**Robotic lawn mower for small managed lawns**

**Who needs it and why**
- A grounds-care firm keeps the small lawns of housing estates. It owns the mowers, leaves them on site and repairs them itself.
- Lawns are up to 300 m², with slopes, trees and garden furniture.

**Targets**
- 4,000 mowers a year.
- Cutting width at least 200 mm; cutting height 25 to 60 mm in 5 mm steps, set by hand.
- Ground speed at least 22 m/min; slopes to 45%.
- Run time 0.83 h a charge, at an average draw of 78 W.
- At most 600 x 470 x 280 mm, to fit the van's racks, and 10.5 kg.
- Staff lift the tail by hand; it must take 95 N upward.

**Must work with**
- The firm's docks: 29.4 V, 2 A (25.9 V nominal battery). Their two sprung contacts meet the nose 74 mm above the lawn and 110 mm either side of the centreline, facing 39° off straight ahead.
- The boundary wires already laid.

**Safety**
- EN 50636-2-107.
- A stop control on top, lifting, tilting, or a hand raising the tail must each stop the blade within 3 s.
- It may touch furniture at full speed, and must then turn back without damage.

**Environment**
- Outdoors all season: sun, rain, sap, fertiliser, stones. IP44.

**Upkeep**
- Blade, tyres, wheel drives and battery can each be changed on site with hand tools.

**Maker**
- A garden-machinery firm with sheet-metal, welding, machining, moulding and assembly shops. Outside suppliers cover castings, forgings, extrusions, rubber, springs, heat treatment, coatings, electronics, motors and batteries.

**Design reasoning**

**What a 45% slope asks**

A 45% slope is 24.2°. At the 10.5 kg limit the pull along it is 10.5 x 9.81 x 0.41 = 42 N. Grass adds about a tenth of the load square to the slope, 9 N. On two wheels of 106 mm radius that is 51 x 0.106 / 2 = 2.7 N m each. I take gearmotors rated at 3 N m, with 5 N m peak. They turn at 38 rpm, which gives 25 m/min.

**Which end drives**

Two wheels that drive and steer, with one caster, need the fewest motors. The open question is where the driven pair goes. I estimate the centre of gravity 70 mm from the driven axle and 119 mm high, with the caster's contact 281 mm from the axle.

- Driven wheels behind: on the climb they carry 94% of the load square to the slope, 80 N. The 38 N pull of a 9.5 kg mower then needs a grip of 0.48.
- Driven wheels in front: they keep only 56%, 48 N, and need 0.80. Wet grass doesn't give that.

So the rear wheels drive. The price is that the nose can rise. It stays down to 70 / 119 = 59% on hard ground, and to an estimated 50% in grass. The battery therefore lies flat ahead of the blade. Over the axle, its 0.37 kg would move the centre of gravity back 7 mm and take about 6% off that limit, leaving less than 45%. A 2 mm steel tray over the battery carries the main board and adds 0.35 kg in the right place.

**Wheels that don't load the gearbox**

On a cross slope the rear wheels share a side force of about 29 N. If one wheel takes it all at 106 mm radius, that is 3 N m of bending, too much to leave to a small gearbox. An aluminium support holds two 6000 bearings, the outer one 13 mm inboard of the tyre's middle. With their centres 8 mm apart, the bending puts about 380 N on each, well inside their static rating of about 1,900 N. The stainless wheel shaft floats on the gearbox shaft and takes only torque from it, through a key.

Each drive slides into the tub from outside, so a worn gearmotor comes out the same way. The wheel is a rim and a disc screwed together with the tyre between them, so a tyre changes without tyre tools.

**Blade and cutting height**

A 220 mm star blade at 2,400 rpm has a tip speed of 27.6 m/s. Small pivoting knives would take less power but need changing often. A hardened 420 steel star, 1.5 mm thick, can be reground, and turned over it leads with its other four edges. A 70 W motor drives it directly with 0.28 N m.

For the height, a 5 mm pitch screw thread would take seven turns over 35 mm and sit open to sap. Instead the motor stands in a smooth sleeve of 72 mm diameter. A pawl locks into a rack on it every 5 mm. A lever under the deck turns the pawl out, and the operator moves the unit by a grip at its foot. Sleeve and collar are PBT-GF30, which hardly swells in the wet, so 0.4 mm of play is enough. An O-ring squeezed by an eighth wipes the sleeve, and its drag is to hold the unit while the pawl is open, which must be tested.

**Meeting a garden chair**

At 25 m/min the 8.3 kg behind the shell carry ½ x 8.3 x 0.417² = 0.72 J. A rigid nose that gives 2 mm would see 2 x 0.72 / 0.002 = 720 N. So the shell floats 8 mm on four guide bushes, against two springs of 10.4 N/mm. They start at 17 N, end at 183 N and take up 0.80 J. A magnet in the nose tells a Hall sensor that the shell has moved. The wheels' rated thrust, 2 x 3 / 0.106 = 57 N, moves it about 2 mm, so a slow push is felt too.

**Knowing that it is off the ground**

The caster's stem drops 6 mm when the nose is lifted, and a second Hall sensor sees it. A tail lift leaves the caster loaded, so the handle must feel the hand. A strip that senses touch could miss a hand in a thick glove, and the blade would turn on under the raised tail. Instead a sealed ribbon switch, backed by a stainless strip, stands 4 mm proud under the grip, where the lifting fingers press it. Raising the tail takes 93 x 211 / 418 = 47 N on the level and 32 N with the nose down a 45% slope. Over four fingers that is at least 8 N each, and the switch closes at 5 N. A resistor at its far end shows up a broken lead. The main board has a tilt sensor. The stop key is a red flap over a sealed switch, which releases two relays: one brakes the blade, the other shorts the wheel motors.

**Keeping water out**

Battery, wheel motors, main board and receiver sit in one ABS tub under an ASA lid. The small sensor board in the nose has its own cap and is to be varnished.

- Lid: a 4.5 mm foam cord, squeezed to 3 mm.
- Drives: O-rings squeezed by a fifth, with a lip seal at each wheel.
- Cutter: the wiper ring, and a lip seal at the blade shaft.
- Leads: grommets in 14 mm holes, which let the plugs through.

The cutter's lead has a loop for the height travel. The pickup coils stand in two domes low in the tub's front corners, away from the motors.

**Materials and processes at 4,000 a year**

The covers, tub and wheels are deep, ribbed and full of bosses, so they are injection moulded with draft on their walls. Plastic covers in the sun are ASA. The nose bracket and caster wheel are PA6-GF30. Flat metal parts are laser-cut, so they need no tools; shafts, hubs and supports are turned. Motors, bearings, seals, battery, switches and screws are bought.

**Battery**

Seven cells in series give 25.9 V and suit the 29.4 V dock. 25.9 V x 2.5 Ah = 65 Wh, and at 78 W that lasts 0.83 h.

**Assembly and service**

The drives go into the tub first, then cutter, lock and nose with caster. Coils, receiver board, battery and tray follow, then lid, handle, guards, rear plate and wheels. The shell goes on next and the blade last.

- Blade: four screws from below.
- Wheel: prise off the cap, three screws.
- Shell: four guide screws and two pull-off plugs.
- Battery: shell off, then twelve lid screws and four tray screws.
- Drive: shell, lid and wheel off to unplug it, then four screws.

**Check against the brief**

- Size: met, 537 x 420 x 245 of 600 x 470 x 280 mm.
- Mass: met, 9.5 of 10.5 kg.
- Cutting width: met, 220 mm for at least 200.
- Cutting height: met, eight notches from 25 to 60 mm.
- Speed: met, 25 m/min for at least 22.
- 45% slope: torque met, 2.5 of 3 N m at 9.5 kg, and 2.9 with twice the grass drag. Grip, and the nose staying down in grass, are to be tested; that margin is thin, and a nose that rises needs a heavier tray.
- Run time: 65 / 78 = 0.83 h from a new, fully drained pack if the average draw is 78 W; to be tested. Ageing takes it below, so the cells must hold more than 2.5 Ah.
- 300 m² lawn: one charge sweeps 25 x 0.22 x 50 = 275 m² before overlap, and the mower recharges several times a day; to be tested.
- Dock: met, contacts 74 mm high, 110 mm off centre, at 39°.
- Boundary wire: pickup to be tested.
- Tail lift, 95 N: the load acts 62 mm behind the middle of the handle's screws and puts up to about 8 MPa on the tub around an insert, where ABS yields at about 40. The handle itself is to be tested.
- Blade stop in 3 s: a hand raising the tail, gloved or not, puts 8 N a finger on a switch that closes at 5 N. Two hands with the nose down a 45% slope put only 32 / 8 = 4 N on each finger, which may leave it open until the tilt sensor acts. The switch must close below 4 N and be longer than 124 mm, as some 40 mm of grip is bare at each end. The stop itself, by stop key, lift or tilt, also with two hands and with the hand at the end of the grip, is to be tested, like EN 50636-2-107 and IP44.
- Sun, sap, fertiliser and stones: the covers are ASA; the ABS tub's bare tail, the zinc-plated screws and stone strikes are to be tested.
- Contact at full speed: the springs take the motion but not the motion plus 8 mm of rated thrust (1.2 J), so the controller cuts the drive once the shell has moved 1 mm, and shorts the wheel motors, whose geared rotors would otherwise push on. That makes 0.72 + 57 x 0.001 = 0.78 of 0.80 J; the margin is thin and leaves out the rotors' push while they brake. That must be worked out, the springs stiffened to suit, and the contact and turn back tested.
- Changes on site: met for blade, tyres, drives and battery, though drives and battery need the shell and lid off.
- 4,000 a year: suits these processes; not costed.

Two more weak spots stay open. The caster's bearings are bonded in and go with the wheel, which the firm has yet to be asked about. The wheels have no mechanical brake, so a parked mower may creep on a slope; unless the shorted motors prove to hold it, the drives need one.

design.py (build123d, millimetres) builds the pieces and their assembly, and ends with product, the parts list, where each made piece names the folder of its shop programs. Its other words: bodies: what moves as one, the first standing still; joins: how the copies of a body hold; joints: a tree, each at 0 in the pose drawn; after: joints that move first; holds_by: the pair that keeps a setting, or hand, or load; lifted: off the floor for this move; stops: copies that meet at the end of a range; followers: pushed along until they touch; rolls: how it runs on the floor; springs: their two ends; cables: drawn only; order: each copy with the way it comes from, and how far; show: about six seconds of the product at work; along: threaded on before the wire is fixed; yearly: how many are made in a year; spec: the ratings, loads, sizes and flows of such a product; drives: what moves each axis. Part 1 of 3:

FILE: design.py
"""Robotic lawn mower: two driven rear wheels, a caster, a star blade and a floating shell. x runs forward from the drive axle, y to the left."""

import math
from functools import cache

from build123d import *


CUT = Mode.SUBTRACT
SIDES = (-1, 1)  # right, left
WALL, RIB, DRAFT = 3, 1.8, 1  # mouldings
AXLE_Z, TRACK = 106, 350
PILOT = {2.9: 2.4, 3.5: 2.9, 4.2: 3.5}  # mouths of the cored holes for thread-forming screws

# Shell. Roof stations from tail to nose: flank crease (x, z), shoulder crease (x, y, z), crown of the shoulder, edge of the deck (x, y, z), centre line (x, z)
ROOF = [
    ((-118, 106), (-121, 168, 106), 5.5, (-106, 108, 106), (-107, 106)),
    ((-113, 141), (-117.5, 168, 142), 5.5, (-103, 108, 138), (-104, 138)),
    ((-100, 173), (-105, 168, 177), 6, (-92, 108, 168), (-93, 169)),
    ((-76, 200), (-82, 168, 207), 6, (-72, 108, 195), (-73, 196)),
    ((-45, 218), (-50, 168, 230), 6.5, (-44, 108, 214), (-44.5, 216)),
    ((-10, 226), (-12, 168, 241.5), 7, (-11, 108, 223), (-11, 225)),
    ((23, 223.5), (26, 168, 241), 6.5, (23, 108, 225.5), (23, 228)),
    ((54, 211.5), (60, 168, 230.5), 4, (56, 106, 224.5), (56, 228)),
    ((82, 198), (90, 168, 215), 2, (88, 103, 222), (88, 226.5)),
    ((114, 192), (120, 166, 206.5), 2, (122, 99, 218.5), (122, 223.5)),
    ((148, 186.5), (152, 160, 199.5), 2, (156, 93, 213), (156, 218)),
    ((184, 178), (186, 149, 191), 2, (190, 87, 205.5), (191, 210.5)),
    ((218, 168.5), (220, 138, 181.5), 2, (224, 82, 196), (225, 201)),
    ((250, 157), (253, 127, 170), 2, (258, 76, 184.5), (260, 189)),
    ((276, 147), (281, 118, 158.5), 2.5, (291, 69, 171.5), (293, 175.5)),
    ((291, 137.5), (299, 114, 147.5), 3, (321, 63, 156.5), (324, 159.5)),
    ((297.5, 125), (306.5, 115, 130), 4, (339, 60, 135), (343.5, 136)),
    ((300, 104), (309, 117, 105), 4.5, (346.5, 60, 105), (351, 105)),
    ((301.5, 72), (311, 118, 72), 4.5, (349.5, 60, 72), (354, 72)),
]
FLANK = [(60, 196, 137), (155, 192.5, 123), (250, 187, 84)]  # height, half width, x where it turns toward the nose
FLANK_ANGLE, FLANK_BEND = 22.5, 60
ARCH_R, TAIL_Z, SIDE_EDGE_Z, NOSE_EDGE_Z = 113, 130, 68, 88
TAIL_NOTCH_Y, TAIL_NOTCH_Z = 134, 156  # the tub's end comes out here
WINDOW_X, WINDOW_L, WINDOW_W = 1, 128, 116  # round the console
SHELL_WALL, SEAM = 3.5, 0.5  # the seam lies between the shell and what is screwed to it
FLOAT = 8  # travel of the shell on impact
NOSE_GUIDE_X, NOSE_GUIDE_Y, NOSE_GUIDE_Z = 340, 56, 94
TAIL_GUIDE_X, TAIL_GUIDE_Y, TAIL_GUIDE_Z = 10, 84, 208
GUIDE_D, GUIDE_T = 8, 3.5  # bush, and the floor that it slides in
GUIDE_PLAY = {-1: 0.3, 1: 1}  # the right slots steer, the left ones take up the mouldings' scatter
BUMP_MAGNET_X, BUMP_MAGNET_Z, BUMP_MAGNET_D, BUMP_MAGNET_L = 339, 116, 8, 10  # north pole up, like the caster's, whose drop then doesn't read as a bump
POCKET_X, POCKET_Y, POCKET_Z = 335, 11, 116  # the frame inside the nose, round the magnet
FLANK_RIBS = [(146, 74, 180), (214, 74, 172), (253, 82, 160), (290, 94, 142)]  # x, foot, head
SKIRT_SCREWS = [(126, 199.6, 90, SIDE_EDGE_Z), (205, 171.9, 67.5, SIDE_EDGE_Z), (317.5, 115, 43, NOSE_EDGE_Z), (355.2, 28, 2, NOSE_EDGE_Z)]  # x, y, heading, height

# Hood: roof station, half width, height over the deck
HOOD = [(8, 86, 6.5), (9, 83, 6.5), (10, 78, 6.5), (11, 73, 6.5), (12, 68, 6.5), (13, 63, 6.5), (14, 57, 6), (15, 52, 5), (16, 49, 3.4), (17, 48, 3.2)]
HOOD_WALL, HOOD_X, HOOD_CHIN_Z = 2.2, 106, 128
HOOD_SCREWS = [(140, 55, 209), (313, 29, 152)]  # x, y, foot of the boss

# Skirt. Plan of its inner edge (x, y, corner radius); then height of the top, height of the bottom and width of the lip by length along that plan
SKIRT_PLAN = [(80, 195, 0), (136, 195, 60), (299, 127.5, 22), (326, 101, 90), (347, 66, 45), (351, 25, 200), (351, 0, 0)]
SKIRT_TOP = [(0, 102.5), (152, 84.5), (230, 116), (275, 110), (315, 104.5), (390, 103.5)]
SKIRT_BOTTOM = [(0, 31), (60, 31), (164, 33.5), (222, 56), (270, 58), (330, 60), (390, 60)]
SKIRT_LIP = [(0, 3.2), (160, 3.2), (230, 7), (275, 12), (320, 12.7), (390, 12.7)]
SKIRT_WALL, LEDGE, LEDGE_DROP, SKIRT_DRAFT, SKIRT_END_X = 2.6, 10.5, 5, 1.5, 94
DENT, DENT_W = 3.5, 12  # the upright hollow in the middle of the nose
PANEL, PANEL_PROUD = [(70, 68), (221, 59), (239, 28)], 1.6  # raised lower panel, seen from the side
CONTACT_AT, CONTACT_HEADING, CONTACT_R, CONTACT_SPAN = (298, 71), 39, 62, 44
CONTACT_Z, CONTACT_H, CONTACT_T = 74, 19, 1.5
STUD_HOLE = (5.8, 7)  # diameter, depth

# Drive wheels; z runs outward from the middle of the tyre
LUG_R, TREAD_R, TREAD_EDGE_R, TYRE_W, LUGS = 106, 99, 94, 41, 18
DISC_R, DISC_Z, DISC_T, FIELD_Z, FIELD_R, RING_R = 90, 21, 2.5, 16, 69, 76.5
RING_HOLES, RING_HOLE_R, SPOKE_ANGLE, CAP_R = 32, 83, 275, 23.5
DRUM_R, DRUM_Z, DRUM_KEYS, WHEEL_SCREW_R = 88.5, 18, 9, 62
TYRE_BORE_R = 86.5  # stretched 2% over the drum
HUB_FACE, WEB_T, HUB_BOLT_R, HUB_PILOT_D, CAP_CATCH_Z = 6, 3.5, 13.5, 18, 13.5

# Wheel drives; z runs outward from the gearbox's face
GEARBOX_Y, GLAND_D, GLAND_DEPTH, RECESS_Z = 126.3, 40.8, 1.6, 7.8  # both O-rings, 36 x 2, are squeezed by a fifth
GEARBOX_D, GEARBOX_L, WHEEL_MOTOR_L, ENCODER_L, GEARBOX_BOSS_D, GEARBOX_BOLT_R = 36, 39.5, 57, 14, 22, 14
FLANGE_D, FLANGE_BOLT_R, PLATE_T, SPIGOT_D, FLANGE_T, SUPPORT_D = 57, 24.5, 3, 40, 7, 37
BEARING_AT, SUPPORT_END = 23.7, TRACK / 2 - GEARBOX_Y  # two 6000 bearings, 10 x 26 x 8
SHAFT_START, SHAFT_END, GEAR_SHAFT_END = 4, SUPPORT_END + 8.5, 20
HUB_KEY, MOTOR_KEY = (3.2, SUPPORT_END - 1, 10, 3), (2.8, 10, 12, 2)  # DIN 6885 A: floor of the keyseat, middle, length, side

# Tub and lid
TUB_PLAN = [(269, 83, 20), (205, 134, 250), (126, 166, 19), (109, 124.5, 14), (-97, 124.5, 10)]  # at the rim
TUB_NOSE_X, TUB_TAIL_X, TUB_SIDE_Y = TUB_PLAN[0][0], *TUB_PLAN[-1][:2]
RIM_Z, DECK_Z, WELL_Z, SHELF_Z, BULGE_R, FLANGE_W = 142, 100, 47, 82, 30, 5
STEP_X, STEP, DOME_AT, DOME_R, DOME_Z = 228, 1.5, (247, 72), 20.5, 54
DECK_PADS = [(139, 141, 31), (247, 0, 36)]  # x, y, diameter
LID_SCREWS = [(257, 14), (199, 120), (141, 147), (45, 113), (-36, 108), (-79, 107)]
NOSE_SCREWS, HANDLE_SCREWS = [(30, 112), (30, 129)], [(-84, 103), (-66, 90)]  # (y, z) and (x, z)
GROMMETS, GROMMET_Z, TAIL_GROMMET, GROMMET_D, NOSE_LEAD_D = (-58, 0, 58), 123, (-95, 70), 14, 3.5  # the leads' plugs pass the holes
INSERT_D, INSERT_L = 5, 4  # the hole for a heat-set insert M4 x 4, whose knurl is larger and melts into it
HANDLE_BOSS, VENT_AT = 2.7, (212, -60)
LID_Z, LID_T, LID_LIP, HUMP_Z, TOWER_Z, CONSOLE_Z, CORD = 145, 2.8, 2.7, 176, 207, 224, 4.5
KEYPAD_SLOPE, KEYPAD_X, STOP_X, STOP_TRAVEL, RAIN_PINS = 24, -6, 14, 2, [(44, 7)]
KEY_Z, PLUNGER_D, PLUNGER_H, HINGE_X, HINGE_Y, HINGE_Z, HINGE_D = CONSOLE_Z + 4, 8, 8.8, 46, 24, 229.5, 3  # the stop key is a flap
STOP_TURN = 3  # the flap's turn for the switch's stroke

# The battery lies ahead of the blade, where it holds the nose down, under a steel tray that carries the main board
BATTERY_X, BATTERY_Z, BATTERY_SIZE, PAD_T = 190, 105, (68, 132, 20), 3
TRAY_Z, TRAY_T, TRAY_SIZE, TRAY_SCREWS, STANDOFF_D, STANDOFF_L = BATTERY_Z + BATTERY_SIZE[2] + PAD_T - 1, 2, (114, 202), [(128, 94), (212, 94)], 4.2, 8
BOARD_T, BOARD_CORNER = 1.6, 3
MAIN_AT, MAIN_Z, MAIN_SIZE, MAIN_HOLES = (172, 0), TRAY_Z + STANDOFF_L, (108, 170), [(-49, 80), (49, 80), (-49, 0), (49, 0)]
RECEIVER_AT, RECEIVER_Z, RECEIVER_SIZE, RECEIVER_HOLES = (240, 0), 112, (22, 96), [(0, 43)]

# Sockets on the boards: JST series, ways, place, turn
MAIN_PLUGS = {"battery": ("VH", 5, (-36, 70), 180), "charge": ("VH", 2, (42, 64), 0), "cutter": ("VH", 6, (8, 38), 0), "left": ("XH", 6, (-43, 20), 90), "right": ("XH", 6, (-43, -24), 90),
              "stop": ("XH", 4, (-20, -77), 0), "rain": ("XH", 2, (-4, -77), 0), "touch": ("XH", 2, (-43, -68), 90), "receiver": ("XH", 4, (43, -38), 90), "nose": ("XH", 4, (43, -18), 90)}
RECEIVER_PLUGS = {"main": ("XH", 4, (0, -16), 0), "left coil": ("XH", 2, (0, 31), 0), "right coil": ("XH", 2, (0, -31), 0)}
KEYPAD_SOCKET, RADIO_AT, SENSOR_PADS = (-46, -50), (25, -76), (-12, 0)
PLUG_PITCH, PLUG_HEIGHT, SOCKET_FLOOR = {"XH": 2.5, "VH": 3.96}, {"XH": 7.7, "VH": 12}, 0.85

# Rear plate, handle and corner guards
PLATE_SCREWS, TAIL_X = [(-70, 75), (-91.5, 75)], -162
REAR_PLATE_T = 3
PLATE_SLOTS, PLATE_SLOT_X, PLATE_SLOT_W = [(0, 17), (24, 15.5), (48, 10)], -104, 8.5  # y, length
HANDLE_Z, HANDLE_TOP, GUARD_Z, GUARD_SCREWS = 81, 114, 58, [(-122, 136), (-75, 137)]
WELL_D = 8  # takes a hole plug
TOUCH_T, TOUCH_SCREWS = 1.5, [(-132.5, 70)]  # the strip under the grip that backs its switch
GRIP_SWITCH_X, GRIP_SWITCH_SIZE = -137, (14, 124, 4)  # pressed by the fingers that lift the tail

# Cutter; the sleeve's z runs up from the blade's underside
BLADE_X, CUT_HEIGHT, CUT_LOW, CUT_HIGH, CUT_STEP = 66, 45, 25, 60, 5
BLADE_R, BLADE_T, BLADE_TIP_W, BLADE_ROOT_R, BLADE_ANGLE, BLADE_BOLT_R, BEVEL = 110, 1.5, 9, 36, 26, 14, 20
HUB_TOP, SEAL_Z, FLOOR_Z, MOTOR_Z, SLEEVE_TOP, SLEEVE_R = 17, 18, 26, 29.5, 125, 36
CUTTER_D, CUTTER_L, CUTTER_BOLT_R = 63, 95, 24
RACK_HEADING, RACK_W, RACK_R, RACK_ROOT_R, KEYWAY_Z, PAWL_Z, PAWL_T = 210, 8, 41.5, 37.2, 104.4, 144, 2
COLLAR_R, COLLAR_BOLT_R, COLLAR_T, COLLAR_PIN = 46, 48, 3, (42.5, -37)  # the pin: radius, heading
WIPER_SEAT_D, SLEEVE_PLAY = 76.4, 0.4  # the O-ring, 71 x 2.5, is squeezed by an eighth
NOTCH_H, OVERTRAVEL, GRIP_Z, HUB_FLOOR = 2.6, 0.3, 16, 3  # at either stop the pawl faces the middle of its notch
LOCK_AT, LOCK_TURN, LEVER_HEADING, LEVER_L, LEVER_R, LEVER_Z = (43, -58), 25, 265, 41, 13.5, 95
PAWL_TAIL, LOCK_SPRING_L = 17, 30.7

# Caster and nose bracket
PIVOT_X, TRAIL, CASTER_R, CASTER_W, CASTER_DROP = 303, 22, 30, 44, 6
ARM_Y, ARM_Z, ARM_T, ARM_W, ARM_BEND, ARM_EYE_R = -34.5, 64, 4, 30, 4, 16.5
HOUSING_Z, HOUSING_TOP, HOUSING_R, HOUSING_BOLT_R, STEM_TOP, CASTER_SCREW_R = 77, 104, 27, 21, 116, 20.5
NOSE_PLATE_Z, NOSE_RIB_Z, UPRIGHT_T, BARREL_X = NOSE_GUIDE_Z - GUIDE_T, 80, 4.8, 314.5
BUMP_SPRING = dict(wire=1.8, outer=13.5, active_coils=5.5, free_length=27.6, fitted_length=26.8)  # 10.4 N/mm; the pair gives to the wheels' thrust, and takes up the mower's motion at 25 m/min
SPRING_X, SPRING_Z, CAGE_L = 295.5, NOSE_GUIDE_Z + BUMP_SPRING["outer"] / 2, BUMP_SPRING["fitted_length"] + 0.5
SENSOR_AT, SENSOR_SIZE, SENSOR_HOLES, SENSOR_Z = (303, 0), (36, 36), [(-3, 13.5)], 118


def slope(degrees):
    return math.tan(math.radians(degrees))


def polar(r, degrees, centre=(0, 0)):
    return centre[0] + r * math.cos(math.radians(degrees)), centre[1] + r * math.sin(math.radians(degrees))


def both(points):
    """The points and their twins across the centre line."""
    return [(p[0], side * p[1], *p[2:]) for p in points for side in (SIDES if p[1] else (1,))]


def outline(points, plane=Plane.XY):
    """A face through points (u, v) or (u, v, corner radius)."""
    with BuildSketch() as sketch:
        with BuildLine():
            Polyline(*[p[:2] for p in points], close=True)
        make_face()
        for u, v, r in (p for p in points if len(p) > 2 and p[2]):
            fillet(sketch.vertices().sort_by_distance((u, v, 0))[0], r)
    face = sketch.face()
    return plane * (face if face.normal_at().Z > 0 else -face)


def symmetric(half):
    """A whole outline from its left half."""
    return [*half, *[(p[0], -p[1], *p[2:]) for p in reversed(half) if p[1]]]


def oblong(x, y, length, width, r, heading=0):
    """A rectangle with round corners."""
    with BuildSketch() as sketch:
        with Locations((x, y)):
            RectangleRounded(length, width, r, rotation=heading)
    return sketch.face()


def grown(face, by):
    return Face(face.outer_wire().offset_2d(by)) if by else face


def prism(face, z0, z1, draft=DRAFT):
    """The face, set at height z0 and drawn to z1; it narrows on its way by the draft."""
    face = Pos(0, 0, z0) * face
    if (face.normal_at().Z > 0) != (z1 > z0):
        face = -face
    if not draft:
        return Solid.extrude(face, (0, 0, z1 - z0))
    body = Solid.extrude(face, (0, 0, z1 - z0))
    walls = [f for f in body.faces() if abs(f.normal_at().Z) < 0.01]
    return body.draft(walls, Plane((0, 0, z0), z_dir=(0, 0, z1 - z0)), draft)


def across(points, half_width):
    """A side view (x, z), drawn out to both sides."""
    return Solid.extrude(outline(points, Plane.XZ.offset(half_width)), (0, 2 * half_width, 0))


def peg(x, y, z0, z1, d, draft=0.5):
    """A round boss or pin, d across at z0, that narrows toward z1."""
    plane, tip = Plane((x, y, z0), z_dir=(0, 0, z1 - z0)), d / 2 - abs(z1 - z0) * slope(draft)
    return Solid.make_cone(d / 2, tip, abs(z1 - z0), plane) if draft else Solid.make_cylinder(d / 2, abs(z1 - z0), plane)


def rod(start, way, length, d):
    return Solid.make_cylinder(d / 2, length, Plane(start, z_dir=way))


def rib(a, b, z0, z1, t=RIB):
    """A drafted rib from a to b in plan, t thick at its root z0."""
    with BuildSketch() as sketch:
        with Locations(((a[0] + b[0]) / 2, (a[1] + b[1]) / 2)):
            Rectangle(math.dist(a, b), t, rotation=math.degrees(math.atan2(b[1] - a[1], b[0] - a[0])))
    return prism(sketch.face(), z0, z1, 0.5)


def turned(points, arc=360):
    """A section (r, z), revolved about z."""
    return Solid.revolve(outline(points, Plane.XZ), arc, Axis.Z)


def twin(solid):
    return [solid, solid.mirror(Plane.XZ)]


def tapped(start, way, d, depth, drilled):
    """A blind tapped hole: the thread, the tap drill beyond it and its point."""
    core = {4: 3.3, 5: 4.2, 6: 5}[d] / 2
    return Plane(start, z_dir=way) * turned([(0, 0), (d / 2, 0), (d / 2, depth), (core, depth), (core, drilled), (0, drilled + core * slope(31))])


# ---------------------------------------------------------------- shell, hood and skirt
def flank_at(z):
    """Half width and turning point of the flank at a height."""
    weights = [math.prod((z - o[0]) / (row[0] - o[0]) for o in FLANK if o is not row) for row in FLANK]
    return [sum(w * row[k] for w, row in zip(weights, FLANK)) for k in (1, 2)]


def roof_grid():
    """For each station six points from the flank to the centre, and the way that each moves when the skin is thickened by 1."""
    def lengthwise(line, k):
        ahead, behind = line[min(k + 1, len(line) - 1)] - line[k], line[k] - line[max(k - 1, 0)]
        return (ahead * (behind.length ** 2 or 1) + behind * (ahead.length ** 2 or 1)).normalized()

    creases = [Vector(x, flank_at(z)[0] - max(x - flank_at(z)[1], 0) * slope(FLANK_ANGLE), z) for (x, z), *_ in ROOF]
    shoulders, edges, centres = [Vector(r[1]) for r in ROOF], [Vector(r[3]) for r in ROOF], [Vector(r[4][0], 0, r[4][1]) for r in ROOF]
    grid = []
    for k, (crease, shoulder, edge, centre) in enumerate(zip(creases, shoulders, edges, centres)):
        along = [lengthwise(line, k) for line in (creases, shoulders, edges, centres)]
        normal = lambda way, side: way.cross(side).normalized()
        mitre = lambda a, b: (a + b) / (1 + a.dot(b))
        middle, chord = along[1] + along[2], shoulder - edge
        level = (lambda v: Vector(v.X, v.Y, 0)) if k in (0, len(ROOF) - 1) else Vector  # the end stations lie flat
        up = level(normal(middle, chord)) * ROOF[k][2]
        band = normal(along[0], crease - shoulder)
        points = [crease + (crease - shoulder).normalized() * 14, shoulder, shoulder - chord / 3 + up, edge + chord / 3 + up, edge, centre]
        ways = [band, mitre(normal(along[1], crease - shoulder), normal(along[1], chord - up * 4.5)), normal(middle, chord - up * 1.5), normal(middle, chord + up * 1.5),
                mitre(normal(along[2], chord + up * 4.5), normal(along[2], (edge - centre) * 2 - Vector(0, edge.Y, 0))), normal(along[3], Vector(0, 1, 0))]
        grid.append((points, [level(w) for w in ways]))
    return grid


def flipped(p):
    return Vector(p.X, -p.Y, p.Z)


@cache
def above_roof(inset):
    """The air over the roof's skin, moved inward by inset."""
    sections = []
    for points, ways in roof_grid():
        left = [p - w * inset for p, w in zip(points, ways)]
        right, far = [flipped(p) for p in left], points[5] + ways[5] * 125 + Vector(0, 240, 0)
        lines = [(left[0], left[1]), (right[1], right[0]), (right[0], flipped(far)), (flipped(far), far), (far, left[0])]
        curves = [left[1:5], [left[4], left[5], right[4]], right[4:0:-1]]
        edges = [Edge.make_line(*line) for line in lines]
        sections.append(Wire([edges[0], *[Edge.make_spline(c, parameters=list(range(len(c)))) for c in curves], *edges[1:]]))
    return Solid.make_loft(sections)


@cache
def shell_body(inset):
    """The shell as a solid, inset from its skin."""
    plans = []
    for z, y, x in FLANK:
        y, x, nose = y - inset, x - inset * slope(FLANK_ANGLE / 2), 375 - inset
        plans.append(outline(symmetric([(-135 + inset, y), (x, y, FLANK_BEND - inset), (nose, y - (nose - x) * slope(FLANK_ANGLE))]), Plane.XY.offset(z)).outer_wire())
    return (Solid.make_loft(plans) - above_roof(inset)).solid()


def arch(bottom):
    """The wheel arch in side view, from its tail to below the axle, where it keeps its draft."""
    tail, front = (-math.sqrt(ARCH_R ** 2 - (TAIL_Z - AXLE_Z) ** 2), TAIL_Z), polar(ARCH_R, 3, (0, AXLE_Z))
    return tail, front, (front[0] + (front[1] - bottom) * slope(3), bottom)


@cache
def below_shell():
    """All that lies under the shell's edge, with the notches for the tub and the nose arms."""
    tail, front, foot = arch(SIDE_EDGE_Z)
    with BuildPart() as below:
        with BuildSketch(Plane.XZ.offset(TRACK / 2 - TYRE_W / 2 - 4.5)):
            with BuildLine():
                ThreePointArc(tail, (0, AXLE_Z + ARCH_R), front)
                Polyline(front, foot, (tail[0], SIDE_EDGE_Z), tail)
            make_face()
        extrude(amount=150)
        mirror(about=Plane.XZ)
        add(across([(-200, 0), (-200, TAIL_Z), (0, TAIL_Z), (0, SIDE_EDGE_Z), (240, SIDE_EDGE_Z), (280, NOSE_EDGE_Z), (450, NOSE_EDGE_Z), (450, 0)], 300))
        add(prism(oblong(-125, 0, 110, 2 * TAIL_NOTCH_Y, 12), TAIL_Z - 5, TAIL_NOTCH_Z, 15))
        add(twin(prism(oblong(370, NOSE_GUIDE_Y, 100, 32, 3), NOSE_EDGE_Z - 2, NOSE_GUIDE_Z + 1, 10)))
    return below.part


def skirt_boss(x, y, heading, z, grow=0):
    """The boss for a skirt screw, which stands on the shell's tab."""
    return prism(oblong(*polar(2, heading, (x, y)), 9.8 + 2 * grow, 5.8 + 2 * grow, 2.6 + grow, heading), z + WALL, 125, -0.5)


def shell_outside():
    """What the cavity forms: skin and skirt tabs, less the wells for the hood's bosses and the rear guides."""
    with BuildPart() as outside:
        add(shell_body(0))
        for x, y, heading, z in both([(x, y, h, z) for x, y, h, z in SKIRT_SCREWS]):
            heading = math.copysign(heading, y)
            add(prism(oblong(*polar(-3, heading, (x, y)), 12.4, 12, 2, heading), z + WALL, z - 3, -DRAFT))
        add(twin(skirt_boss(*SKIRT_SCREWS[-1], 0.25)), mode=CUT)  # room for the two in the nose
        add([peg(x, y, z, z + 40, 8, -3) for x, y, z in both(HOOD_SCREWS)], mode=CUT)
        add(twin(prism(oblong(TAIL_GUIDE_X + FLOAT / 2, TAIL_GUIDE_Y, 17 + FLOAT, 17, 8), TAIL_GUIDE_Z + GUIDE_T, 250, -3)), mode=CUT)
    return outside.part


def flank_rib(x, foot, head):
    """A low rib that follows the inside of the left flank."""
    def inside(z):
        y, turn = flank_at(z)
        return Vector(x, y - (x - turn) * slope(FLANK_ANGLE), z) - out * SHELL_WALL

    sections, out = [], Vector(*polar(1, 90 - FLANK_ANGLE))
    for z in (foot, (foot + head) / 2, head):
        place, half = inside(foot) + out * (inside(z) - inside(foot)).dot(out) + Vector(0, 0, z - foot), 0.5 + (z - foot) * slope(0.5)
        sections.append(outline([(-half - 0.3, 1.5), (-half, -3), (half, -3), (half + 0.3, 1.5)], Plane(place).rotated((0, 0, -FLANK_ANGLE))).outer_wire())
    return Solid.make_loft(sections)


def shell_fittings():
    """What hangs from the shell's inside: the ribbed nose blocks, the frame between them, the flanks' ribs."""
    blocks, face, over = [], SPRING_X + BUMP_SPRING["fitted_length"], SPRING_Z + BUMP_SPRING["outer"] / 2 + 0.6
    for x, y in both([(NOSE_GUIDE_X, NOSE_GUIDE_Y)]):
        with BuildPart() as block:
            add(peg(x, y, NOSE_GUIDE_Z, 165, 8.4, -0.5))
            add([rib((x - 6, y + k), (x + 14, y + k), 165, NOSE_GUIDE_Z + 1.5, 2.4) for k in (-15.5, -9.5, 9.5, 15.5)])
            add(rib((x - 3.5, y - 17), (x - 3.5, y + 17), 165, NOSE_GUIDE_Z, 2.9))
            # a T-shaped pusher with a lead-in bears on the spring, and a rib over it keeps it in its cage
            add([rib((face + 1, y), (x - 3.5, y), 165, NOSE_GUIDE_Z + 0.6, 2.6), rib((face - 18, y), (face - 5, y), 170, over, 2.6)])
            pusher = rib((face + 0.85, y - 3.9), (face + 0.85, y + 3.9), 165, NOSE_GUIDE_Z + 0.3, 2.7)
            add(pusher - across([(face - 1, NOSE_GUIDE_Z + 3), (face - 1, NOSE_GUIDE_Z - 1), (face + 1.4, NOSE_GUIDE_Z - 1)], 80))
        blocks.append(block.part)
    frame = [rib((POCKET_X, -POCKET_Y - 1), (POCKET_X, POCKET_Y + 1), 160, POCKET_Z), *twin(rib((POCKET_X, POCKET_Y), (POCKET_X + 16, POCKET_Y), 160, POCKET_Z + 0.5, 2.2)),
             *twin(rib((NOSE_GUIDE_X, POCKET_Y), (NOSE_GUIDE_X, NOSE_GUIDE_Y - 15), 160, POCKET_Z + 4, 2.2))]
    wells = [peg(x, y, z - 2.5, z + 45, 13, -3) for x, y, z in both(HOOD_SCREWS)]
    wells += twin(prism(oblong(TAIL_GUIDE_X + FLOAT / 2, TAIL_GUIDE_Y, 22 + FLOAT, 22, 10.5), TAIL_GUIDE_Z, 255, -3))
    ribs = [solid for row in FLANK_RIBS for solid in twin(flank_rib(*row))]
    boss = peg(BUMP_MAGNET_X, 0, BUMP_MAGNET_Z, 160, BUMP_MAGNET_D + 3, -0.5) - peg(BUMP_MAGNET_X, 0, BUMP_MAGNET_Z, 160, BUMP_MAGNET_D - 1.2)
    return [*blocks, *frame, *ribs, *wells, boss]


def shell_core():
    """What the core forms: the room inside, the edge, the console's window and all holes."""
    with BuildPart() as core:
        add(shell_body(SHELL_WALL))
        add(below_shell())
        add(shell_fittings(), mode=CUT)
        add(prism(oblong(WINDOW_X, 0, WINDOW_L + 6, WINDOW_W + 6, 19), 175, 236, 3))
        add([peg(x, y, NOSE_GUIDE_Z - 1, NOSE_GUIDE_Z + 30, PILOT[4.2]) for x, y in both([(NOSE_GUIDE_X, NOSE_GUIDE_Y)])])
        add(peg(BUMP_MAGNET_X, 0, BUMP_MAGNET_Z + BUMP_MAGNET_L, BUMP_MAGNET_Z - 1, BUMP_MAGNET_D + 0.1, -0.5))
        add([peg(x, y, z - 4, z + 1, 3.2, 0) for x, y, z in both(HOOD_SCREWS)])
        add([peg(x, y, z - 1, z + WALL + 1, 3.2, 0) for x, y, _, z in both(SKIRT_SCREWS)])
        add([prism(oblong(TAIL_GUIDE_X + FLOAT / 2, side * TAIL_GUIDE_Y, GUIDE_D + FLOAT + 2, GUIDE_D + GUIDE_PLAY[side], GUIDE_D / 2), TAIL_GUIDE_Z + GUIDE_T + 1, TAIL_GUIDE_Z - 1, -0.5) for side in SIDES])
    return core.part


def make_shell():
    with BuildPart() as shell:
        add(shell_outside())
        add(shell_core(), mode=CUT)
    return shell.part


@cache
def hood_body(inset):
    """The hood as a solid that reaches into the deck, inset from its skin."""
    sections, grid = [], roof_grid()
    for k, half, height in HOOD:
        (*_, edge, centre), (*_, up) = grid[k]
        deck = lambda y, h: centre + Vector(0, y, 0) + up * (h + (edge - centre).dot(up) * (y / edge.Y) ** 2)
        top, foot = half - 0.7 * height - 0.5 * inset, half + 5 - 1.2 * inset
        a, b, c, d = deck(foot, -7), deck(top, height - inset), deck(-top, height - inset), deck(-foot, -7)
        crown = Edge.make_spline([b, deck(0, height - inset), c], parameters=[0, 1, 2])
        sections.append(Wire([Edge.make_line(a, b), crown, Edge.make_line(c, d), Edge.make_line(d, a)]))
    with BuildPart() as hood:
        add(Solid.make_loft(sections))
        split(bisect_by=Plane((HOOD_X + 2.2 * inset, 0, 225), z_dir=(0.45, 0, -1)))
    return hood.part


def hood_core():
    with BuildPart() as core:
        add(hood_body(HOOD_WALL))
        add(shell_body(-SEAM))
        add(prism(oblong(250, 0, 330, 260, 10), 60, HOOD_CHIN_Z, 0))
        add([peg(x, y, z, z + 30, 6.4, -0.5) for x, y, z in both(HOOD_SCREWS)], mode=CUT)
        add([peg(x, y, z - 1, z + 12.5, PILOT[2.9]) for x, y, z in both(HOOD_SCREWS)])
    return core.part


def hood_outside():
    with BuildPart() as outside:
        add(hood_body(0))
        add([peg(x, y, z - 1, z + 13, 7, 0) for x, y, z in both(HOOD_SCREWS)])  # stock for the bosses
    return outside.part


def make_hood():
    with BuildPart() as hood:
        add(hood_outside())
        add(hood_core(), mode=CUT)
    return hood.part


def eased(table, s):
    """A value from a table of straight runs, with the corners rounded."""
    def straight(s):
        (s0, a), (s1, b) = next((pair for pair in zip(table, table[1:]) if s <= pair[1][0]), table[-2:])
        return a + (b - a) * (s - s0) / (s1 - s0)
    return sum(straight(s + k) * (10 - abs(k)) for k in range(-9, 10)) / 100


@cache
def skirt_sweep(part, proud=0):
    """The skirt's "outside" or "inside" as a solid along its plan."""
    plan = outline(symmetric(SKIRT_PLAN[:-1])).outer_wire()
    path = Wire([e for e in plan.edges() if e.center().X > SKIRT_PLAN[0][0] + 1])
    sections, count = [], 65
    for k in range(count):
        at, way = path.position_at(k / (count - 1)), path.tangent_at(k / (count - 1))
        out = Vector(way.Y, -way.X, 0)
        out *= math.copysign(1, out.dot(at - Vector(150, 0, 0)))
        s = min(k, count - 1 - k) / (count - 1) * path.length
        top, bottom, lip = (eased(table, s) for table in (SKIRT_TOP, SKIRT_BOTTOM, SKIRT_LIP))
        dent = DENT * math.exp(-(at.Y / DENT_W) ** 2)
        wall = lambda z: LEDGE + proud - dent + (100 - z) * slope(SKIRT_DRAFT)
        brow, rim = top - LEDGE_DROP, wall(bottom) + dent + lip
        if proud:
            shift = SKIRT_WALL * (part == "inside")
            corners = [(wall(80) - 2.2 - shift, 80), (wall(80) - shift, 80), (wall(15) - shift, 15), (wall(15) - 2.2 - shift, 15)]
        elif part == "outside":
            corners = [(-5, top + 2.4), (wall(brow), brow), (wall(bottom + 4), bottom + 4), (rim - 0.6, bottom + 2.8), (rim, bottom - 2), (-5, bottom - 2)]
        else:
            corners = [(-9, top + 1.2), (wall(brow) - SKIRT_WALL, brow - 1.8), (wall(bottom) - SKIRT_WALL, bottom), (rim + 8, bottom), (rim + 11, 5), (-9, 5)]
        sections.append(Wire.make_polygon([at + out * d + Vector(0, 0, z) for d, z in corners]))
    return Solid.make_loft(sections)


def contact_pad(inset):
    """The bulge that carries the left contact."""
    r, top = CONTACT_R - CONTACT_T - inset, CONTACT_Z + CONTACT_H / 2 + 1.5 - inset
    with BuildPart() as pad:
        add(turned([(40 - inset, 55), (r + (CONTACT_Z - 55) * slope(DRAFT), 55), (r + (CONTACT_Z - top) * slope(DRAFT), top, 2), (40 - inset, top + 18)]))
        width = 2 * (CONTACT_R * math.sin(math.radians(CONTACT_SPAN / 2)) + 3 - inset)
        add(prism(outline([(38, -width / 2 - 7), (70, -width / 2 + 5), (70, width / 2 - 5), (38, width / 2 + 7)]), 50, 110, 2), mode=Mode.INTERSECT)
    return Pos(*CONTACT_AT) * Rot(0, 0, CONTACT_HEADING) * pad.part


def skirt_outside():
    with BuildPart() as outside:
        add(skirt_sweep("outside"))
        panel = across([(PANEL[0][0], 10), PANEL[0], (*PANEL[1], 16), PANEL[2], (PANEL[2][0], 10)], 250)
        add((skirt_sweep("outside", PANEL_PROUD) & panel).solids())
        add(twin(contact_pad(0)))
        heel = -math.degrees(math.acos(SKIRT_END_X / ARCH_R))
        arc = [polar(ARCH_R, a, (0, AXLE_Z)) for a in (0, heel / 2, heel)]
        with BuildSketch(Plane.XZ):  # the wheel arch
            with BuildLine():
                ThreePointArc(*arc)
                Polyline(arc[2], (SKIRT_END_X - 1, 0), (40, 0), (40, AXLE_Z + 20), (ARCH_R, AXLE_Z + 20), arc[0])
            make_face()
        extrude(amount=280, both=True, mode=CUT)
    return outside.part


def contact_frame(side):
    """Origin on the face of a contact, z pointing outward."""
    x, y = polar(CONTACT_R, CONTACT_HEADING, CONTACT_AT)
    return Plane((x, side * y, CONTACT_Z), x_dir=(*polar(-slope(DRAFT), side * CONTACT_HEADING), 1), z_dir=(*polar(1, side * CONTACT_HEADING), slope(DRAFT)))


def skirt_core():
    with BuildPart() as core:
        add(skirt_sweep("inside"))
        add(twin(contact_pad(SKIRT_WALL)))
        add([boss for row in SKIRT_SCREWS[:-1] for boss in twin(skirt_boss(*row))], mode=CUT)
        add(shell_body(-SEAM).split(Plane.XY.offset(SIDE_EDGE_Z + 6)))
        add(twin(skirt_boss(*SKIRT_SCREWS[-1])), mode=CUT)
        add([peg(x, y, z, z + WALL + (7.5 if abs(y) < NOSE_GUIDE_Y else 9.5), PILOT[2.9]) for x, y, _, z in both(SKIRT_SCREWS)])
    return core.part


def make_skirt():
    with BuildPart() as skirt:
        add(skirt_outside())
        add(skirt_core(), mode=CUT)
        add([rod(frame.origin, -frame.z_dir, STUD_HOLE[1], STUD_HOLE[0]) for frame in map(contact_frame, SIDES)], mode=CUT)
    return skirt.part


# ---------------------------------------------------------------- drive wheels
def tread(edge_r, crown_r):
    """A crowned band round the tyre's bore."""
    half, seat = TYRE_W / 2, DISC_R + 0.3
    with BuildPart() as band:
        with BuildSketch(Plane.XZ):
            with BuildLine():
                ThreePointArc((edge_r, -half), (crown_r, 0), (edge_r, half))
                Polyline((edge_r, half), (seat, half), (seat, DRUM_Z), (TYRE_BORE_R, DRUM_Z), (TYRE_BORE_R, -DRUM_Z), (seat, -DRUM_Z), (seat, -half), (edge_r, -half))
            make_face()
        revolve(axis=Axis.Z)
    return band.part


def make_tyre():
    with BuildPart() as lug:
        with BuildSketch(Plane.YZ.offset(DISC_R + 1)) as cross:
            Rectangle(3, TYRE_W + 2)
            Rectangle(24, 5)
            fillet([v for v in cross.vertices() if abs(v.X) < 2 and abs(v.Y) < 3], 3.5)
        extrude(amount=LUG_R - DISC_R)
        add(Rot(0, 0, 180) * tread(LUG_R - 4.5, LUG_R), mode=Mode.INTERSECT)
    with BuildPart() as tyre:
        add(Rot(0, 0, 180 / LUGS) * tread(TREAD_EDGE_R, TREAD_R))
        with PolarLocations(0, LUGS):
            add(lug.part)
        with PolarLocations(DRUM_R - 1.5, DRUM_KEYS):
            Box(6, 4.2, TYRE_W, mode=CUT)  # grooves for the rim's keys
    return tyre.part


def spokes(grow, z):
    """Outline of the raised three-spoke star."""
    root, tip = (24.2 + 0.27 * grow, 19.5 + grow), (72 + grow, 16.5 + grow)
    corners = [(root[0], -root[1], 6), (tip[0], -tip[1], 7 + grow), (*tip, 7 + grow), (*root, 6)]
    return outline([(*polar(math.hypot(x, y), math.degrees(math.atan2(y, x)) + 120 * k), r) for k in range(3) for x, y, r in corners], Plane.XY.offset(z)).outer_wire()


def spoke_pocket(grow, z):
    return outline([(29.5 - grow, -14 - grow, 4.5 + grow), (67 + grow, -12 - grow, 4.5 + grow), (67 + grow, 12 + grow, 4.5 + grow), (29.5 - grow, 14 + grow, 4.5 + grow)], Plane.XY.offset(z)).outer_wire()


def disc_body(inset):
    """The disc's face as a solid, inset from its skin."""
    side, top, field = inset * 0.55, DISC_Z - inset, FIELD_Z - inset
    with BuildPart() as face:
        add(turned([(0, 0), (DISC_R, 0), (DISC_R, top), (RING_R + side, top), (FIELD_R + side, field), (0, field)]))
        add(Solid.make_loft([spokes(3.6 - side, field - 1), spokes(-side, top)], ruled=True))
        with PolarLocations(0, 3):
            add(Solid.make_loft([spoke_pocket(side - 2.8, top - 3.5), spoke_pocket(side + 0.4, top + 0.5)], ruled=True), mode=CUT)
    return face.part


def wheel_screws():
    return [polar(WHEEL_SCREW_R, 30 + 60 * k) for k in range(6)]


def make_wheel_disc():
    with BuildPart() as disc:
        add(disc_body(0))
        add(disc_body(DISC_T), mode=CUT)
        with PolarLocations(0, 3):
            add(Solid.make_loft([spoke_pocket(1.8, DISC_Z - 0.6), spoke_pocket(2.8, DISC_Z + 0.4)], ruled=True), mode=CUT)  # step round each pocket
        add(turned([(DRUM_R - 3, DRUM_Z), (DISC_R, DRUM_Z), (DISC_R, DISC_Z - 1), (DRUM_R - 3, DISC_Z - 1)]))  # bears on the drum and the tyre
        add(peg(0, 0, DISC_Z - 1, 14, 2 * CAP_R + 4.6))
        add(peg(0, 0, 10, DISC_Z + 1, 2 * CAP_R, 0), mode=CUT)
        add([peg(x, y, FIELD_Z - 1, -DRUM_Z, 7.6) for x, y in wheel_screws()])
        add([peg(x, y, -DRUM_Z, FIELD_Z - DISC_T, PILOT[3.5]) for x, y in wheel_screws()], mode=CUT)
        with Locations((0, 0, DISC_Z)), PolarLocations(RING_HOLE_R, RING_HOLES, start_angle=4.5):
            Hole(1.5, depth=4)
    return disc.part


def make_wheel_rim():
    web, back = HUB_FACE + WEB_T, -DISC_Z
    with BuildPart() as rim:
        add(turned([(HUB_PILOT_D / 2 + 0.1, HUB_FACE), (20, HUB_FACE), (20.5, back), (27, back), (27.2, back - 5), (29.8, back - 5), (30, back), (DISC_R, back), (DISC_R, -DRUM_Z), (DRUM_R, -DRUM_Z),
                    (DRUM_R - 0.35, DRUM_Z), (DRUM_R - 2.5, DRUM_Z), (DRUM_R - 2.9, -DRUM_Z), (23.6, -DRUM_Z), (23.1, web), (HUB_PILOT_D / 2 + 0.1, web)]))
        add([rib(polar(22, 60 * k), polar(DRUM_R - 1.5, 60 * k), -DRUM_Z, 8, 2.2) for k in range(6)])
        add([rib(polar(DRUM_R - 1.5, a), polar(DRUM_R + 1.45, a), -DRUM_Z, DRUM_Z - 1, 4) for a in range(0, 360, 360 // DRUM_KEYS)])  # keys for the tyre
        add([peg(x, y, back, -DRUM_Z, 3.8, 0) for x, y in wheel_screws()], mode=CUT)
        with Locations((0, 0, web)), PolarLocations(HUB_BOLT_R, 3):
            Hole(2.2, depth=WEB_T)
    return rim.part


def make_wheel_cap():
    r, foot, catch = CAP_R - 0.15, HUB_FACE + WEB_T, CAP_CATCH_Z
    with BuildPart() as cap:
        with BuildSketch(Plane.XZ):
            with BuildLine():
                ThreePointArc((0, DISC_Z + 2), (r / 2, DISC_Z + 1.45), (r - 0.15, DISC_Z - 0.3))
                Polyline((r - 0.15, DISC_Z - 0.3), (r, catch), (r - 0.1, foot), (r - 1.4, foot), (r - 1.6, DISC_Z - 2))
                ThreePointArc((r - 1.6, DISC_Z - 2), (r / 2, DISC_Z - 0.55), (0, DISC_Z))
                Line((0, DISC_Z), (0, DISC_Z + 2))
            make_face()
        revolve(axis=Axis.Z)
        with PolarLocations(0, 3, start_angle=-10):
            add(turned([(r - 1, catch + 1.55), (CAP_R + 0.4, catch), (CAP_R + 0.4, catch - 0.5), (r - 0.2, foot + 0.8), (r - 1, foot + 0.8)], 20))  # barbs that let go at 45 degrees
        add(prism(oblong(-r, 0, 5.6, 9, 1), DISC_Z + 3, foot - 1, 0.5), mode=CUT)  # pry notch
    return cap.part


# ---------------------------------------------------------------- wheel drives
SPIGOT_Z = RECESS_Z - GLAND_DEPTH
MOTOR_PLATE_OUTSIDE = [(SPIGOT_D / 2 - 0.35, SPIGOT_Z), (SPIGOT_D / 2 - 0.02, SPIGOT_Z - 0.3), (SPIGOT_D / 2 - 0.02, PLATE_T), (FLANGE_D / 2, PLATE_T), (FLANGE_D / 2, 0)]
MOTOR_PLATE_BORE = [(17.3, SPIGOT_Z), (17.3, PLATE_T), (GEARBOX_BOSS_D / 2 + 0.02, PLATE_T), (GEARBOX_BOSS_D / 2 + 0.02, 0)]


def make_motor_plate():
    with BuildPart() as plate:
        add(turned([*MOTOR_PLATE_OUTSIDE, *MOTOR_PLATE_BORE[::-1]]))
        with Locations((0, 0, PLATE_T)):
            with PolarLocations(GEARBOX_BOLT_R, 4, 45):
                Hole(1.6)
            with PolarLocations(FLANGE_BOLT_R, 4, 45):
                Hole(2.25)
    return plate.part


SUPPORT_OUTSIDE = [(SUPPORT_D / 2 - 0.5, SUPPORT_END), (SUPPORT_D / 2, SUPPORT_END - 0.5), (SUPPORT_D / 2, PLATE_T + FLANGE_T), (FLANGE_D / 2 - 0.5, PLATE_T + FLANGE_T), (FLANGE_D / 2, PLATE_T + FLANGE_T - 0.5), (FLANGE_D / 2, PLATE_T)]
SUPPORT_BORE = [(13.5, SUPPORT_END), (13, SUPPORT_END - 0.9), (13, BEARING_AT), (11, BEARING_AT)]  # 26 J7
SUPPORT_RECESS = [(SPIGOT_D / 2 + 0.5, PLATE_T), (SPIGOT_D / 2, PLATE_T + 0.5), (SPIGOT_D / 2, RECESS_Z), (11, RECESS_Z)]
CIRCLIP_AT, CIRCLIP_GROOVE_D, CIRCLIP_GROOVE_W = BEARING_AT + 16, 27.2, 1.3  # DIN 472, 26 x 1.2


def make_wheel_support():
    with BuildPart() as support:
        add(turned([*SUPPORT_OUTSIDE, *SUPPORT_RECESS, *SUPPORT_BORE[::-1]]))
        add(peg(0, 0, CIRCLIP_AT, CIRCLIP_AT + CIRCLIP_GROOVE_W, CIRCLIP_GROOVE_D, 0), mode=CUT)
        with Locations((0, 0, PLATE_T + FLANGE_T)), PolarLocations(FLANGE_BOLT_R, 4, 45):
            Hole(2.25)
    return support.part


SHAFT_OUTSIDE = [(4.5, SHAFT_END), (5, SHAFT_END - 0.5), (5, BEARING_AT), (7, BEARING_AT), (7, BEARING_AT - 1), (9, BEARING_AT - 1), (9, SHAFT_START)]
SHAFT_BORE_D, SHAFT_BORE_END = 8.1, GEAR_SHAFT_END + 1  # it floats on the gearbox's shaft and key, so that only its own bearings locate it
KEYWAY_W, KEYWAY_TOP, KEYWAY_END, RELIEF_D = 2.05, 5, 16.5, 3  # the keyway is slotted into a cross hole


def key_shape(floor, middle, length, side):
    """A square parallel key in its seat on the +x side of a shaft."""
    with BuildPart() as key:
        with BuildSketch(Plane.YZ.offset(floor)):
            with Locations((0, middle)):
                SlotOverall(length, side, rotation=90)
        extrude(amount=side)
    return key.part


def make_wheel_shaft():
    with BuildPart() as shaft:
        add(turned([(0, SHAFT_END), *SHAFT_OUTSIDE, (4.5, SHAFT_START), (SHAFT_BORE_D / 2, SHAFT_START + 0.45), (SHAFT_BORE_D / 2, SHAFT_BORE_END), (0, SHAFT_BORE_END)]))
        add(tapped((0, 0, SHAFT_END), (0, 0, -1), 4, 10, 13), mode=CUT)
        add(rod((0, 0, KEYWAY_END), (1, 0, 0), 10, RELIEF_D), mode=CUT)
        Box(KEYWAY_TOP, KEYWAY_W, KEYWAY_END, align=(Align.MIN, Align.CENTER, Align.MIN), mode=CUT)
        add(key_shape(*HUB_KEY), mode=CUT)
    return shaft.part


HUB_NECK = CIRCLIP_AT - SUPPORT_END
HUB_OUTSIDE = [(6.7, HUB_NECK), (7.5, HUB_NECK + 1.5), (7.5, 1), (19, 1), (19, HUB_FACE), (HUB_PILOT_D / 2, HUB_FACE), (HUB_PILOT_D / 2, 8.5), (HUB_PILOT_D / 2 - 0.5, 9)]


def make_wheel_hub():
    with BuildPart() as hub:
        add(turned([(5.01, HUB_NECK), *HUB_OUTSIDE, (5.01, 9)]))
        with Locations((3.2, 0, 0)):
            Box(6.4, 3, 30, mode=CUT)  # keyway, DIN 6885
        with Locations((0, 0, HUB_FACE)), PolarLocations(HUB_BOLT_R, 3):
            Hole(2)
    return hub.part


# ---------------------------------------------------------------- tub and lid
def tub_plan(by=0):
    return grown(outline(symmetric(TUB_PLAN)), by)


def tub_wall(at_rim, z):
    """Where a drafted outer wall of the tub stands at a height."""
    return at_rim - (RIM_Z - z) * slope(DRAFT)


def handle_seat(z):
    return tub_wall(TUB_SIDE_Y, z) + HANDLE_BOSS


def collar_screws():
    return [polar(COLLAR_BOLT_R, 45 + 90 * k, (BLADE_X, 0)) for k in range(4)]


def flange_screws():
    return [polar(FLANGE_BOLT_R, 45 + 90 * k, (0, AXLE_Z)) for k in range(4)]


def pawl_point(along, out, turn=0):
    """In plan: along the pawl from its shaft toward the rack, and outward from the sleeve."""
    heading = RACK_HEADING - 90 + turn
    return polar(out, heading + 90, polar(along, heading, LOCK_AT))


def tub_body(inset):
    """The tub as a solid, inset from its skin."""
    top, deck, shelf = RIM_Z + (inset > 0), DECK_Z + inset, SHELF_Z + inset
    with BuildPart() as under:
        add(across([(290, 150), (290, deck + STEP), (STEP_X + 1.5, deck + STEP), (STEP_X, deck), (0, deck), (0, shelf), (-48 - 0.65 * inset, shelf, 4 + inset),
                    (-62 - 0.65 * inset, WELL_Z + inset, 6 - inset), (-110, WELL_Z + inset), (-110, 150)], 200))
        add(prism(oblong(-21, 0, 44 + 2 * inset, 206 + 2 * inset, 9 + inset), 78, 95 + inset, 12), mode=CUT)  # finger room behind the motors
        add(rod((0, -200, AXLE_Z), (0, 1, 0), 400, 2 * (BULGE_R - inset)))
        add(peg(BLADE_X, 0, 30, 66 + inset, 2 * (142 + 1.1 * inset), 23) & across([(-40, 20), (-40, 75), (-90, 75), (-90, 20)], 100), mode=CUT)  # hollow behind the blade
        add(peg(BLADE_X, 0, deck, 70, 2 * (COLLAR_R + 0.5 + inset), -DRAFT), mode=CUT)
        add([peg(x, y, deck, 70, 11 + 2 * inset, -DRAFT) for x, y in collar_screws()[1:3]], mode=CUT)
    with BuildPart() as body:
        add(prism(tub_plan(-inset), top, 40))
        add(under.part, mode=Mode.INTERSECT)
        r = DOME_R - inset
        with Locations(*both([DOME_AT])):
            add(turned([(0, 106), (r, 106), (r - 1.6, DOME_Z + inset, r - 4), (0, DOME_Z + inset)]))
    return body.part


def tub_side_holes(side):
    """What the slide on that side forms."""
    way, y, blind = (0, -side, 0), GEARBOX_Y + 5, INSERT_L + 0.7
    return [rod((0, side * y, AXLE_Z), way, 13, GEARBOX_D + 0.6), rod((0, side * y, AXLE_Z), way, 5 + GLAND_DEPTH, GLAND_D), *[rod((x, side * y, z), way, 5 + blind, INSERT_D) for x, z in flange_screws()],
            *[rod((x, side * y, z), way, y - handle_seat(z) + blind, INSERT_D) for x, z in HANDLE_SCREWS]]


def tub_front_holes():
    """Holes for inserts and grommets; two more blind holes core out each pad."""
    x, ((y, low), (_, high)) = TUB_NOSE_X + 5, NOSE_SCREWS
    blind = [(low, INSERT_L + 1, INSERT_D), (high, INSERT_L + 1, INSERT_D), ((low + high) / 2, INSERT_L + 1, 4), (low - 6, INSERT_L + 1, 3)]
    return [*[rod((x, side * y, z), (-1, 0, 0), x - tub_wall(TUB_NOSE_X, z) + depth, d) for z, depth, d in blind for side in SIDES], *[rod((x, y, GROMMET_Z), (-1, 0, 0), 10, GROMMET_D) for y in GROMMETS]]


def tub_rear_hole():
    """For the grommet of the handle's lead."""
    return rod((TUB_TAIL_X - 5, *TAIL_GROMMET), (1, 0, 0), 11, GROMMET_D)


def drive_seat():
    """The left drive's plate rests on a ring and four bosses."""
    with BuildPart() as seat:
        with BuildSketch(Plane.XZ.offset(-GEARBOX_Y)):
            with Locations((0, AXLE_Z)):
                Circle(GLAND_D / 2 + 2.6)
            with Locations(*flange_screws()):
                Circle(4.6)
        extrude(amount=4)
    return seat.solid()

def board_holes(at, holes):
    return [(at[0] + x, at[1] + y) for x, y in both(holes)]


def sleeve_bore():
    """It is narrowest at the rim and guides the sleeve there; the collar does so below."""
    return peg(BLADE_X, 0, DECK_Z + WALL, PAWL_Z, 2 * SLEEVE_R + SLEEVE_PLAY + 2 * (RIM_Z - DECK_Z - WALL) * slope(0.5))


def make_tub():
    floor, low = DECK_Z + 2, WELL_Z + 2
    with BuildPart() as tub:
        add(tub_body(0))
        add(prism(tub_plan(FLANGE_W), RIM_Z, RIM_Z - WALL))
        add(twin(drive_seat()))
        for x, z in HANDLE_SCREWS:  # bosses for the handle
            add(twin(Solid.make_cone(4.6, 4.9, HANDLE_BOSS + 1, Plane((x, handle_seat(z), z), z_dir=(0, -1, slope(DRAFT))))))
        add([peg(x, y, DECK_Z + 2, DECK_Z - 1 + STEP * (x > STEP_X), d + 2, 20) for x, y, d in both(DECK_PADS)])
        add(tub_body(WALL), mode=CUT)
        add([peg(x, y, DOME_Z - 1, DOME_Z + 0.6, 7, 10) for x, y in both([DOME_AT])], mode=CUT)  # dimples
        add(peg(*polar(*COLLAR_PIN, (BLADE_X, 0)), DECK_Z + 1, DECK_Z - COLLAR_T, 2.6))  # clocks the collar
        # inside
        add(twin(prism(oblong(0, 121.8, 46, 3.4, 0.6), AXLE_Z - BULGE_R, 129, 0.5) & tub_body(1)))  # pads keep the inserts' holes blind
        add(twin(prism(oblong(TUB_NOSE_X - 5, NOSE_SCREWS[0][0], 5.2, 9, 0.6), floor + 1, 134, 0.5)))
        add(peg(BLADE_X, 0, floor, KEYWAY_Z, 2 * SLEEVE_R + 10))
        add(peg(BLADE_X, 0, floor, RIM_Z, 2 * SLEEVE_R + 7))
        add(prism(oblong(*polar(RACK_R - 1, RACK_HEADING, (BLADE_X, 0)), 9, RACK_W + 6.4, 2, RACK_HEADING), floor, PAWL_Z - 0.2, 0.5))  # guides the rack and bears the pawl
        add([peg(x, y, floor, 114, 7.5) for x, y in collar_screws()])
        add(peg(*LOCK_AT, floor, PAWL_Z - 0.2, 14))
        add(rib(pawl_point(-PAWL_TAIL - 1, -3.65, LOCK_TURN), pawl_point(-PAWL_TAIL - 1, -28, LOCK_TURN), floor, PAWL_Z + 3, 4))  # stops the pawl
        anchor = [rib(pawl_point(-PAWL_TAIL - a, LOCK_SPRING_L - b), pawl_point(-PAWL_TAIL + a, LOCK_SPRING_L + b), SHELF_Z, PAWL_Z + 1, 3) for a, b in ((5, 0), (0, 6))]
        add([*[post & (tub_body(1) + peg(0, 0, 120, 160, 240, 0)) for post in anchor], peg(*pawl_point(-PAWL_TAIL, LOCK_SPRING_L), PAWL_Z, PAWL_Z + 9, 4)])  # holds its spring
        add([peg(x, y, DECK_Z + STEP + 1, RECEIVER_Z, 6.4) for x, y in board_holes(RECEIVER_AT, RECEIVER_HOLES)])
        add([peg(x, y, floor + STEP * (x > STEP_X), RIM_Z, 9.2) for x, y in both(LID_SCREWS[:4])])
        add([peg(x, y, z, RIM_Z, d) for (x, y), z, d in zip(LID_SCREWS[4:], (SHELF_Z + 1, low), (11.6, 12.4)) for y in (-y, y)])
        add([peg(x, y, low, WELL_Z + 17, 7.4) for x, y in both(PLATE_SCREWS)])
        add([peg(x, y, floor, TRAY_Z, 7.6) for x, y in both(TRAY_SCREWS)])
        add(rib((TRAY_SCREWS[0][0], -130), (TRAY_SCREWS[0][0], 130), floor, 108))
        add([rib(polar(38, a, (BLADE_X, 0)), polar(r, a, (BLADE_X, 0)), floor, 110) for a, r in ((0, 50), (90, 118), (-90, 118))])
        cradle = BATTERY_Z + 11  # the deck's ribs are notched for the battery
        add([*twin(rib((TRAY_SCREWS[0][0], 37), (STEP_X + 0.5, 37), floor, cradle)), *[rib((x, -y), (x, y), floor, cradle) for x, y in ((170, 128), TRAY_SCREWS[1])]])
        add(prism(oblong(BATTERY_X, 0, BATTERY_SIZE[0] + 0.4, BATTERY_SIZE[1] + 0.4, 1), BATTERY_Z, cradle + 1, -0.5), mode=CUT)
        add([peg(x, y, DOME_Z + 2, DOME_Z + 16, 18.4) for x, y in both([DOME_AT])])  # sockets for the coils
        add([peg(x, y, DOME_Z + WALL, DOME_Z + 17, 14.2, -0.5) for x, y in both([DOME_AT])], mode=CUT)
        # holes
        add(sleeve_bore(), mode=CUT)
        add(peg(BLADE_X, 0, DECK_Z + WALL, DECK_Z - 1, WIPER_SEAT_D, 0), mode=CUT)  # seat of the wiper ring
        add(prism(oblong(*polar(RACK_R - 4, RACK_HEADING, (BLADE_X, 0)), 9, RACK_W + 0.4, 0.5, RACK_HEADING), KEYWAY_Z, PAWL_Z, -0.5), mode=CUT)
        add(peg(*LOCK_AT, DECK_Z, PAWL_Z, 9), mode=CUT)
        add([peg(x, y, DECK_Z, 111.5, PILOT[3.5]) for x, y in collar_screws()], mode=CUT)
        add([peg(x, y, RECEIVER_Z, DECK_Z + WALL + STEP, PILOT[2.9]) for x, y in board_holes(RECEIVER_AT, RECEIVER_HOLES)], mode=CUT)
        add([peg(x, y, RIM_Z, DECK_Z + 4 + STEP * (x > STEP_X) if x > 0 else RIM_Z - 13, PILOT[4.2]) for x, y in both(LID_SCREWS)], mode=CUT)
        add([peg(x, y, z, RIM_Z - 15.5, d) for (x, y), z, d in zip(LID_SCREWS[4:], (SHELF_Z, WELL_Z), (7, 7.8)) for y in (-y, y)], mode=CUT)  # the tall bosses are cored from below
        add([peg(x, y, WELL_Z, WELL_Z + 14.5, PILOT[3.5]) for x, y in both(PLATE_SCREWS)], mode=CUT)
        add([peg(x, y, TRAY_Z, DECK_Z + WALL + 1, PILOT[3.5]) for x, y in both(TRAY_SCREWS)], mode=CUT)
        add([*tub_side_holes(1), *tub_side_holes(-1), *tub_front_holes(), tub_rear_hole()], mode=CUT)
    return tub.part


def keypad_plane(inset=0):
    normal = Vector(-slope(KEYPAD_SLOPE), 0, 1).normalized()
    return Plane(Vector(KEYPAD_X, 0, CONSOLE_Z) - normal * inset, x_dir=(1, 0, slope(KEYPAD_SLOPE)), z_dir=normal)


def lid_body(inset):
    """Hump, motor tower and console as one solid, inset from their skin."""
    with BuildPart() as console:
        add(prism(oblong(-3, 0, 122 - 2 * inset, 110 - 2 * inset, 18 - inset), HUMP_Z - 8, CONSOLE_Z - inset, 3))
        split(bisect_by=keypad_plane(inset), keep=Keep.BOTTOM)
    with BuildPart() as body:
        add(prism(grown(outline(symmetric([(246, 100, 36), (-76, 100, 20)])), -inset), LID_Z - (inset > 0), HUMP_Z - inset, 4))
        add(prism(oblong(BLADE_X + 14, 0, 122 - 2 * inset, 96 - 2 * inset, 42 - inset), HUMP_Z - 6, TOWER_Z - inset, 2))
        add(console.part)
    return body.part


def keypad_slot():
    return keypad_plane().from_local_coords((-12, 0, 0))


def hinge_holes(d, width):
    """Start, direction, diameter and depth of the holes that are drilled for the stop key's two pins."""
    return [((HINGE_X, side * (HINGE_Y + width / 2), HINGE_Z), (0, -side, 0), d, width + 2) for side in SIDES]


LUG_HOLES, ARM_HOLES = hinge_holes(HINGE_D, 9.2), hinge_holes(HINGE_D + 0.2, 3)


def drilled(moulding, holes):
    with BuildPart() as piece:
        add(moulding)
        add([rod(start, way, depth, d) for start, way, d, depth in holes], mode=CUT)
    return piece.part
